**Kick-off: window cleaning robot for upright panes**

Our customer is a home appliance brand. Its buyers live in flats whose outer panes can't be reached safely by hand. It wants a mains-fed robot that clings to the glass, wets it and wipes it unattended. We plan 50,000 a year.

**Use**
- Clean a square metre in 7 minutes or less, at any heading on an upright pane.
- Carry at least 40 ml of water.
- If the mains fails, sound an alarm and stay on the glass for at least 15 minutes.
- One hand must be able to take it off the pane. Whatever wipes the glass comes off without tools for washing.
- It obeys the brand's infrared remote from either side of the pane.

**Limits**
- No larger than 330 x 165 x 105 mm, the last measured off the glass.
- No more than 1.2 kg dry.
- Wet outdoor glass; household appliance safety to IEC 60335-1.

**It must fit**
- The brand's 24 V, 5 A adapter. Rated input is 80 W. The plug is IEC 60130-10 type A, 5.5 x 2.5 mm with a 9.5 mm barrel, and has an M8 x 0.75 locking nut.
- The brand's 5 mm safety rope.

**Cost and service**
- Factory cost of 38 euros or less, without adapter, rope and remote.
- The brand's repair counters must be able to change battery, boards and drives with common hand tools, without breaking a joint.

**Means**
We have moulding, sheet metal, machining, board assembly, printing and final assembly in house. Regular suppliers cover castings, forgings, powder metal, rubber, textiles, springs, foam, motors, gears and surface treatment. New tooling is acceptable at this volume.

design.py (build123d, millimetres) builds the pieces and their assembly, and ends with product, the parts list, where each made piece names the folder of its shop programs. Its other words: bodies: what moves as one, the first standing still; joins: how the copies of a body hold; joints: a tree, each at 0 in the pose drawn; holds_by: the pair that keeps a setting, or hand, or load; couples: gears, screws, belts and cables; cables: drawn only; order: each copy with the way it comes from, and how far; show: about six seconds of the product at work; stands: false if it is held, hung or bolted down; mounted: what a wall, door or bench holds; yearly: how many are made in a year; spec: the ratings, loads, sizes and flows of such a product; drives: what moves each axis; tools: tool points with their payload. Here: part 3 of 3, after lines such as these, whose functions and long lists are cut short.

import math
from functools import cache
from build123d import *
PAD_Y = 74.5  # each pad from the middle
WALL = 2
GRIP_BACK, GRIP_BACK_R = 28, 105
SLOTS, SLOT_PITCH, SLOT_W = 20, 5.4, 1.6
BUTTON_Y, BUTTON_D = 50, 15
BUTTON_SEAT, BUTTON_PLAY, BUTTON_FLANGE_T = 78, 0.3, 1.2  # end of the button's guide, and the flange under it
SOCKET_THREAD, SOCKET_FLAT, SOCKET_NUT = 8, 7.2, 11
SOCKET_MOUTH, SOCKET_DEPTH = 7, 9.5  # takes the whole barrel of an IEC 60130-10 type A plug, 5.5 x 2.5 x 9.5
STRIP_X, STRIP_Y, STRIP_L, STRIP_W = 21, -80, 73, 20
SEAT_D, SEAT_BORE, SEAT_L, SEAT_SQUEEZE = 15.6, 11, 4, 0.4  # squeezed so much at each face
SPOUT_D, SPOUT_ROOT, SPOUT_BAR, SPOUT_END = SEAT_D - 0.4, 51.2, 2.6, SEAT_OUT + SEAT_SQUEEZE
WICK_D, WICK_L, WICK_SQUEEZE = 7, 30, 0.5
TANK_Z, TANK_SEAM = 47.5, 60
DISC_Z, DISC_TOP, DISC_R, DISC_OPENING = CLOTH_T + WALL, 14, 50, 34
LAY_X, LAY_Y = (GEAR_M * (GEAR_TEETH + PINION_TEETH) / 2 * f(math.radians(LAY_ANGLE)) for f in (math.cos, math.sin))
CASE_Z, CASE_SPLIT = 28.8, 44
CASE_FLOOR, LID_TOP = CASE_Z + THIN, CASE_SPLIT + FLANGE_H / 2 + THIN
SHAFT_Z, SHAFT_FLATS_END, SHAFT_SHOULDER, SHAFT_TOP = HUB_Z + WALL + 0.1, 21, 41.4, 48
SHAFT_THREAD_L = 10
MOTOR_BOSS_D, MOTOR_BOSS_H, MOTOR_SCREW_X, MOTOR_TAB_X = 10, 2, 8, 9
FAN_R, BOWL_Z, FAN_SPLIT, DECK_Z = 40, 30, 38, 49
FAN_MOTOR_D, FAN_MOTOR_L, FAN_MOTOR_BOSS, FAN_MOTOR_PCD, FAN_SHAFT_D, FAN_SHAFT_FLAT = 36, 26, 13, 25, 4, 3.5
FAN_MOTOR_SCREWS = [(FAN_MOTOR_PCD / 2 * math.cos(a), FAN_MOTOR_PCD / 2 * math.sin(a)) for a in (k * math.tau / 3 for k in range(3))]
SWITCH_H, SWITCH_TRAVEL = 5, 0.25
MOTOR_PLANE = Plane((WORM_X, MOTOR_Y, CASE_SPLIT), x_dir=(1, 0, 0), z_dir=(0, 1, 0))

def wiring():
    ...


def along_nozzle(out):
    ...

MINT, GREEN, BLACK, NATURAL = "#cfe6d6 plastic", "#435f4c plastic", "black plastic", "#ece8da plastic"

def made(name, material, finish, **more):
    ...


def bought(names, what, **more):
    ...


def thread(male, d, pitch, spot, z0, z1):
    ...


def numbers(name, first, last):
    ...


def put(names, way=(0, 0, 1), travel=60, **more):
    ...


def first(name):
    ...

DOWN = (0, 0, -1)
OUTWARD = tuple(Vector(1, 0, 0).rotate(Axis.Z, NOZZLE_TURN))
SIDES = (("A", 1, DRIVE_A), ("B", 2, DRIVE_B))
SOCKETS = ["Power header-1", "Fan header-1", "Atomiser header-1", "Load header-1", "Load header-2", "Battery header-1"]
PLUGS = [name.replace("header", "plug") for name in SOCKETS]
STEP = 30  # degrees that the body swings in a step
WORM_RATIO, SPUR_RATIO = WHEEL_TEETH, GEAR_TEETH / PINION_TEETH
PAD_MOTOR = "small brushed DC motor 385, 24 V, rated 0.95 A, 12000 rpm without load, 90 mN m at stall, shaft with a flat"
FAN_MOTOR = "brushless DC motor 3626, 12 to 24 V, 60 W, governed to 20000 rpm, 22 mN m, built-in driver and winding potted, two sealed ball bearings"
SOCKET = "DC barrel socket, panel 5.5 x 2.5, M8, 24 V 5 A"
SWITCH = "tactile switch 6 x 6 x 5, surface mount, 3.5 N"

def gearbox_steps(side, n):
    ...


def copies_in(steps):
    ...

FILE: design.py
ORDER = [
    *[step for side, n, _ in SIDES for step in gearbox_steps(side, n)],
    {"group": "impeller", "steps": [first("Impeller-1"), put("Impeller shroud-1", DOWN, 20)]},
    {"group": "fan", "steps": [
        first("Fan housing-1"), put("Fan motor-1, Fan rotor-1", travel=30), put(numbers("Fan motor washer", 1, 3), DOWN, 20), put(numbers("Fan motor screw", 1, 3), DOWN, 20),
        put("@impeller", DOWN, 30), put("Impeller washer-1", DOWN, 20), put("Impeller nut-1", DOWN, 20)]},
    {"group": "nozzle", "steps": [first("Atomiser seat-1"), put("Atomiser-1", OUTWARD, 10)]},
    {"group": "spray", "steps": [
        first("Tank-1"), put("Wick-1", OUTWARD, 35), put("Wick mat-1", travel=20), put("Tank lid-1", travel=20), put("@nozzle", OUTWARD, 10), put("Atomiser holder-1", OUTWARD, 20),
        put(numbers("Holder screw", 1, 2), OUTWARD, 20)]},
    {"group": "cover", "steps": [first("Chamber cover-1"), put("Chamber gasket-1", DOWN, 10)]},
    {"group": "keys", "steps": [first("Key board-1"), put("Switch-1, Switch key-1", travel=10)]},
    {"group": "controller", "steps": [first("Main board-1"), put("Pressure sensor-1", DOWN, 15), put(SOCKETS, travel=10), put("Sensor seal-1", DOWN, 10)]},
    {"group": "top", "steps": [
        first("Shell-1"), put("Power socket-1, Socket liner-1", DOWN), put("Socket nut-1", travel=20), put("Button-1", DOWN), put("Light guide-1", DOWN), put("@keys", DOWN),
        put(numbers("Key board screw", 1, 3), DOWN), put("@spray", DOWN), put(numbers("Tank screw", 1, 2), DOWN), put("Badge-1", travel=20)]},
    first("Base-1"), put("Underside lens-1", travel=30), put("Underside strip-1", DOWN, 10), put("Underside board-1", travel=30), put(numbers("Underside board screw", 1, 2), travel=30),
    put("@cover", travel=30), put(numbers("Cover screw", 1, 8)),
    put("Gearbox gasket-1, Gearbox gasket-2, Inlet seal-1, Battery pad-1"), put("@gearbox A"), put("@gearbox B"), put(numbers("Gearbox screw", 1, 6)),
    put("Fan bowl-1"), put("@fan"), put(numbers("Fan screw", 1, 4)),
    put("Battery-1"), put("Battery strap-1"), put(numbers("Strap screw", 1, 2)),
    put("@controller"), put(numbers("Main board screw", 1, 4)), put("Rim band-1"),
    # While the plugs and the key board's ribbon go in, the shell stands beside the base on its looped leads
    put(PLUGS, (0, -1, 0), 8), put("@top", travel=70), put(numbers("Shell screw", 1, 6), DOWN, 40),
    put("@seal A", DOWN, 20), put("@seal B", DOWN, 20), put("Drive disc-1, Drive disc-2", DOWN, 20), put("Disc washer-1, Disc washer-2", DOWN, 20), put("Disc screw-1, Disc screw-2", DOWN, 20),
    put("@pad A", DOWN, 30), put("@pad B", DOWN, 30), put("Filler plug-1", travel=20),
]

TURNING = {
    **{f"pad {side}": [f"{name}-{n}" for name in ("Drive disc", "Output shaft", "Output gear", "Thrust washer", "Disc washer", "Disc screw", "Cloth ring", "Cloth", "Hem elastic")] for side, n, _ in SIDES},
    **{f"wheel {side}": [f"Pinion-{n}", f"Worm wheel-{n}"] for side, n, _ in SIDES},
    **{f"worm {side}": [f"Pad motor shaft-{n}", f"Coupling-{n}", f"Worm-{n}", *numbers("Bearing inner ring", 2 * n - 1, 2 * n)] for side, n, _ in SIDES},
    "fan": ["Fan rotor-1", "Impeller-1", "Impeller shroud-1", "Impeller washer-1", "Impeller nut-1"],
    "button": ["Button-1", "Switch key-1"],
}

product = {
    "name": "Two-pad window cleaning robot",
    "yearly": 50000,
    "pieces": {
        **made("Shell", "ABS", MINT),
        **made("Rim band", "ABS", GREEN),
        **made("Base", "PC-ABS V0", BLACK),
        **made("Badge", "PC", "#2e2b30 plastic"),
        **made("Button", "ABS", "#56735e plastic"),
        **made("Light guide", "PC", "clear"),
        **made("Underside strip", "PC", "#6f7072 plastic"),
        **made("Underside lens", "PC", "#d8d8d8 plastic"),
        **made("Tank", "ABS", "#e6ebe8 plastic"),
        **made("Tank lid", "ABS", GREEN),
        **made("Filler plug", "silicone", "black rubber"),
        **made("Wick mat", "felt", "white felt"),  # wettable polyester
        **made("Atomiser holder", "ABS", BLACK),
        **made("Atomiser seat", "silicone", "grey rubber"),
        **made("Chamber gasket", "foam", "dark grey foam"),
        **made("Chamber cover", "PC-ABS V0", "#3a3c3e plastic"),
        **made("Inlet seal", "foam", "dark grey foam"),
        **made("Fan bowl", "ABS", "#b9bcbe plastic"),
        **made("Fan housing", "PA6-GF30", "#b9bcbe plastic"),
        **made("Impeller", "PA6-GF30", BLACK),  # balanced on its motor after fitting
        **made("Impeller shroud", "PA6-GF30", BLACK),
        **made("Gearbox gasket", "foam", "dark grey foam"),
        **made("Gear case", "PA6-GF30", "#d9d4c5 plastic"),
        **made("Gear lid", "PA6-GF30", "#d9d4c5 plastic"),
        **made("Motor flange", "PA6-GF30", BLACK),
        **made("Output shaft", "stainless steel 303", "stainless steel", threads=[thread(False, 4, 0.7, (0, 0), SHAFT_Z, SHAFT_Z + SHAFT_THREAD_L)]),
        **made("Output gear", "PA6-GF30", "#e8dfc0 plastic"),
        **made("Pinion", "sintered bronze", "bronze"),
        **made("Worm wheel", "acetal (POM)", "white plastic"),
        **made("Worm", "brass C360", "brass"),
        **made("Coupling", "acetal (POM)", "white plastic"),
        **made("Disc seal", "foam", "black foam"),
        **made("Seal facing", "PET", "#dcdcd6 plastic", flexible=True),
        **made("Drive disc", "PA6-GF30", BLACK),
        **made("Cloth ring", "PC-ABS", BLACK),
        **made("Cloth", "fabric", "#38513b fabric"),  # a light microfibre pile, cut as a round and gathered by its hem
        **made("Battery pad", "foam", "dark grey foam"),
        **made("Battery strap", "PC-ABS V0", BLACK),
        **made("Sensor seal", "foam", "dark grey foam"),
        **made("Main board", "FR4", "green"),  # lacquered after soldering, with headers and sensor port masked
        **made("Key board", "FR4", "green"),
        **made("Underside board", "FR4", "green"),
        **bought("Hem elastic", "knitted elastic tape 5 mm", material="fabric", finish="#6c8868 fabric", grams=1),
        **bought("Pad motor", PAD_MOTOR, material="steel", finish="zinc steel", grams=75.2, threads=[thread(False, 2.5, 0.45, (s * MOTOR_SCREW_X, 0), 0, -3) for s in (1, -1)]),
        **bought("Pad motor shaft", PAD_MOTOR, material="steel", finish="steel", grams=0.31),
        **bought("Fan motor", FAN_MOTOR, material="steel", finish="zinc steel", grams=76, threads=[thread(False, 3, 0.5, spot, 0, 5) for spot in FAN_MOTOR_SCREWS]),
        **bought("Fan rotor", FAN_MOTOR, material="steel", finish="steel", grams=4.2, threads=[thread(True, FAN_SHAFT_D, 0.7, (0, 0), -9, -16)]),
        **bought("Lower bush", "flanged sintered bush 8 x 12 x 8, flange 16 x 2", material="sintered bronze", finish="bronze", grams=4.48),
        **bought("Upper bush", "flanged sintered bush 6 x 10 x 6, flange 14 x 2", material="sintered bronze", finish="bronze", grams=2.99),
        **bought("Bearing inner ring, Bearing outer ring", "BEARING 683"),
        **bought("Thrust washer", "shim ring 6 x 12 x 0.5, steel, DIN 988", material="steel", finish="steel", grams=0.33),
        **bought("Wheel pin", "hardened dowel pin 5 m6 x 20, steel, ISO 8734", material="steel", finish="steel", grams=3.06),
        **bought("Power socket", SOCKET, material="brass, nickel-plated", finish="nickel", grams=3.5, threads=[thread(True, SOCKET_THREAD, 0.75, (0, 0), 0, SOCKET_MOUTH)]),
        **bought("Socket liner", SOCKET, material="PBT", finish=BLACK, grams=0.25),
        **bought("Socket nut", "panel nut M8 x 0.75, 11 across flats", material="brass, nickel-plated", finish="nickel", grams=0.9, threads=[thread(False, SOCKET_THREAD, 0.75, (0, 0), 0, 2)]),
        **bought("Atomiser", "ultrasonic mesh atomiser disc 13.8 mm, 160 kHz 1.5 W", material="stainless steel", finish="stainless steel", grams=0.6),
        **bought("Wick", "humidifier wick rod 7 x 30, polyester fibre", material="felt", finish="white felt", grams=0.25),
        **bought("Battery", "lithium polymer pack 4S 14.8 V 0.5 Ah 10 C, with protection board, balancer and 10 k thermistor", material="cells in shrink film", finish="#2a5db0 plastic", grams=48),
        **bought("Switch", SWITCH, material="PA6", finish=BLACK, grams=0.25),
        **bought("Switch key", SWITCH, material="POM", finish="grey plastic", grams=0.03),
        **bought("Pressure sensor", "gauge pressure sensor XGZP6859D, -10 kPa, 3.3 V", material="PPS", finish=BLACK, grams=0.4),
        **bought("Power header", "JST S4B-XH-A header, 4 ways, 3 A each", material="PA66", finish=NATURAL, grams=0.45),
        **bought("Power plug", "JST XHP-4 plug with crimp contacts", material="PA66", finish=NATURAL, grams=0.45),
        **bought("Fan header", "JST S5B-XH-A header, 5 ways, 3 A each", material="PA66", finish=NATURAL, grams=0.55),
        **bought("Fan plug", "JST XHP-5 plug with crimp contacts", material="PA66", finish=NATURAL, grams=0.55),
        **bought("Atomiser header", "JST S2B-XH-A header, 2 ways, 3 A each", material="PA66", finish=NATURAL, grams=0.25),
        **bought("Atomiser plug", "JST XHP-2 plug with crimp contacts", material="PA66", finish=NATURAL, grams=0.25),
        **bought("Load header", "JST S2B-PH-K header, 2 ways, 2 A", material="PA66", finish=NATURAL, grams=0.13),
        **bought("Load plug", "JST PHR-2 plug with crimp contacts", material="PA66", finish=NATURAL, grams=0.13),
        **bought("Battery header", "JST S3B-XH-A header, 3 ways, 3 A each", material="PA66", finish=NATURAL, grams=0.35),
        **bought("Battery plug", "JST XHP-3 plug with crimp contacts", material="PA66", finish=NATURAL, grams=0.35),
        **bought("Shell screw, Gearbox screw, Fan screw, Tank screw", "TAPPING 2.9x9.5"),
        **bought("Cover screw, Lid screw, Holder screw, Strap screw, Main board screw, Key board screw, Underside board screw", "TAPPING 2.2x6.5"),
        **bought("Motor screw", "ISO7045 M2.5x6"),
        **bought("Fan motor screw", "ISO7380 M3x6"),
        **bought("Fan motor washer", "ISO7089 M3"),
        **bought("Disc screw", "ISO7045 M4x10", finish="stainless steel"),
        **bought("Disc washer, Impeller washer", "ISO7089 M4"),
        **bought("Impeller nut", "ISO10511 M4"),
    },
    "bodies": {**TURNING, "body": [copy for copy in copies_in(ORDER) if not any(copy in body for body in TURNING.values())]},

    "joins": [
        ["Badge-1", "Shell-1", "glue"], ["Underside strip-1", "Base-1", "glue"], ["Underside lens-1", "Base-1", "glue"],
        ["Power socket-1", "Shell-1", "glue"],  # a bead of neutral silicone under the flange keeps water out
        ["Tank lid-1", "Tank-1", "weld"], ["Impeller shroud-1", "Impeller-1", "weld"], ["Filler plug-1", "Tank lid-1", "snap"],
        ["Wick mat-1", "Tank-1", "press"], ["Chamber gasket-1", "Chamber cover-1", "glue"],
        ["Inlet seal-1", "Chamber cover-1", "glue"], ["Battery pad-1", "Chamber cover-1", "glue"],
        ["Switch-1", "Key board-1", "solder"], ["Pressure sensor-1", "Main board-1", "solder"],
        *[[socket, "Main board-1", "solder"] for socket in SOCKETS],
        *[[plug, socket, "press"] for plug, socket in zip(PLUGS, SOCKETS)],  # friction locks that a hand undoes
        # The wheel pin is only a push fit in case and lid, and is shut in between their floors
        *[[f"{a}-{n}", f"{b}-{n}", how] for n in (1, 2) for a, b, how in (
            ("Lower bush", "Gear case", "press"), ("Upper bush", "Gear lid", "press"), ("Wheel pin", "Gear case", "press"), ("Wheel pin", "Gear lid", "press"),
            ("Coupling", "Pad motor shaft", "press"), ("Motor flange", "Gear case", "press"), ("Motor flange", "Gear lid", "press"),
            ("Worm wheel", "Pinion", "overmould"), ("Seal facing", "Disc seal", "glue"), ("Cloth ring", "Drive disc", "snap"), ("Hem elastic", "Cloth", "sew"))],
        *[[f"Bearing inner ring-{k}", f"Worm-{(k + 1) // 2}", "glue"] for k in range(1, 5)],
        *[[f"Disc seal-{n}", "Base-1", "glue"] for n in (1, 2)],
        # These screws have a thread locker that a driver undoes
        *[[f"Disc screw-{n}", f"Output shaft-{n}", "glue"] for n in (1, 2)], *[[screw, "Fan motor-1", "glue"] for screw in numbers("Fan motor screw", 1, 3)],
        *[[screw, f"Pad motor-{n}", "glue"] for n in (1, 2) for screw in numbers("Motor screw", 2 * n - 1, 2 * n)],
    ],
    "joints": [
        {"name": "pad A", "type": "hinge", "on": "pad A", "moves": "body", "at": [0, PAD_Y, CASE_FLOOR], "axis": [0, 0, -1]},
        {"name": "pad B", "type": "hinge", "on": "body", "moves": "pad B", "at": [0, -PAD_Y, CASE_FLOOR], "axis": [0, 0, 1]},
        *[joint for side, n, drive in SIDES for joint in (
            {"name": f"wheel {side}", "type": "hinge", "on": "body", "moves": f"wheel {side}", "at": (drive * Pos(LAY_X, LAY_Y, CASE_SPLIT)).position, "axis": [0, 0, 1]},
            {"name": f"worm {side}", "type": "hinge", "on": "body", "moves": f"worm {side}", "at": (drive * MOTOR_PLANE.location).position, "axis": [0, 3 - 2 * n, 0]})],
        {"name": "fan", "type": "hinge", "on": "body", "moves": "fan", "at": [0, 0, DECK_Z + WALL], "axis": [0, 0, -1]},
        {"name": "button", "type": "slide", "on": "body", "moves": "button", "at": [0, BUTTON_Y, BUTTON_SEAT], "axis": [0, 0, -1], "range": [0, SWITCH_TRAVEL], "holds_by": ["Switch key-1", "Switch-1"]},
    ],
    "couples": [couple for side, n, _ in SIDES for couple in (
        {"follows": f"wheel {side}", "drive": f"pad {side}", "ratio": -SPUR_RATIO, "between": [f"Pinion-{n}", f"Output gear-{n}"]},
        {"follows": f"worm {side}", "drive": f"wheel {side}", "ratio": -WORM_RATIO, "between": [f"Worm-{n}", f"Worm wheel-{n}"]})],
    "drives": [
        *[{"joint": f"pad {side}", "by": [f"Pad motor-{n}", f"Pad motor shaft-{n}"], "rated": 1.5, "peak": 2, "speed": 420} for side, n, _ in SIDES],
        {"joint": "fan", "by": ["Fan motor-1", "Fan rotor-1"], "rated": 0.022, "peak": 0.04, "speed": 120000},
    ],
    "order": ORDER,
    # Rails: 24 V 5 A from the adapter through socket, J1 and a 6.3 A fuse; 14.8 V 3 A from the battery at J2, with its thermistor, through a 4 A fuse
    # and the switch Q2; diodes join both into VM; 3.3 V 0.3 A from the step-down converter U2; 16.7 V 0.2 A from the charger U1, only while the drives stand.
    # Cleaning takes 3.3 A (79 W): fan 1.5 A, pads 2 x 0.85 A, spray and logic 0.1 A. With fan and both pads at their limits it is 4.95 A.
    # Pad motors: H-bridges U3 and U4 at J4 and J5, 70 rpm at 1 N m, 0.93 A at 1.5 N m, limited to 1.18 A, which gives 2 N m; they have no brake and no encoder.
    # Fan: its own driver on VM, with speed command and tacho at J3; 1.5 A for 2.8 kPa on the glass, limited to 2.5 A. Atomiser: Q1 and L2 at J6.
    # In a power cut the pads stand and the alarm sounds. The fan's 2.5 A keep 2.8 kPa through the changeover; then 1.5 A hold 2 kPa for 20 minutes,
    # Button (the controller stops the drives on it), lights and upper receiver: ribbon to J7. Underside lights and receiver: ribbon to J8.
    # Gyroscope, pressure sensor and sounder are on the main board.
    "cables": wiring(),
    "stands": False, "mounted": ["Cloth-1"],  # nothing is fixed to the pane: suction and friction hold both pads on it
    "tools": [{"on": "Tank-1", "at": [STRIP_X, STRIP_Y, TANK_SEAM], "payload_kg": 0.05}],  # the tank holds 44 ml of water; rounded up
    "show": [
        {"move": {"button": SWITCH_TRAVEL}, "seconds": 0.3},
        {"move": {"button": 0, "fan": 500}, "light": True, "seconds": 0.4},
        {"move": {"fan": 3000, "pad A": STEP, "pad B": 330}, "seconds": 1.2},
        {"move": {"fan": 6500, "pad A": -STEP, "pad B": -130}, "seconds": 1.7},
        {"move": {"fan": 10000, "pad A": STEP, "pad B": 330}, "seconds": 1.7},
        {"move": {"fan": 12000, "pad A": 0, "pad B": 60}, "seconds": 1},
    ],
    "spec": {
        "size": [146, 295, 95], "grams": 1100, "volts": 24, "watts": 80,
        # The 0.028 bar in the chamber is a vacuum
        "loads": [{"joint": "pad A", "newton_metres": 2}, {"joint": "pad B", "newton_metres": 2}, {"in": "Chamber cover-1", "bar": 0.028}],
        "flows": [{"of": "air", "in": [12, PAD_Y, DISC_Z], "out": [GRIP_BACK + 2, SLOT_PITCH / 2, 75], "bore": 8},
                  {"of": "water", "in": [STRIP_X, STRIP_Y, TANK_SEAM], "out": list((along_nozzle(SPOUT_END - 1) * Pos(0, (WICK_D + SEAT_BORE) / 4)).position), "bore": 1.5}],
    },
}
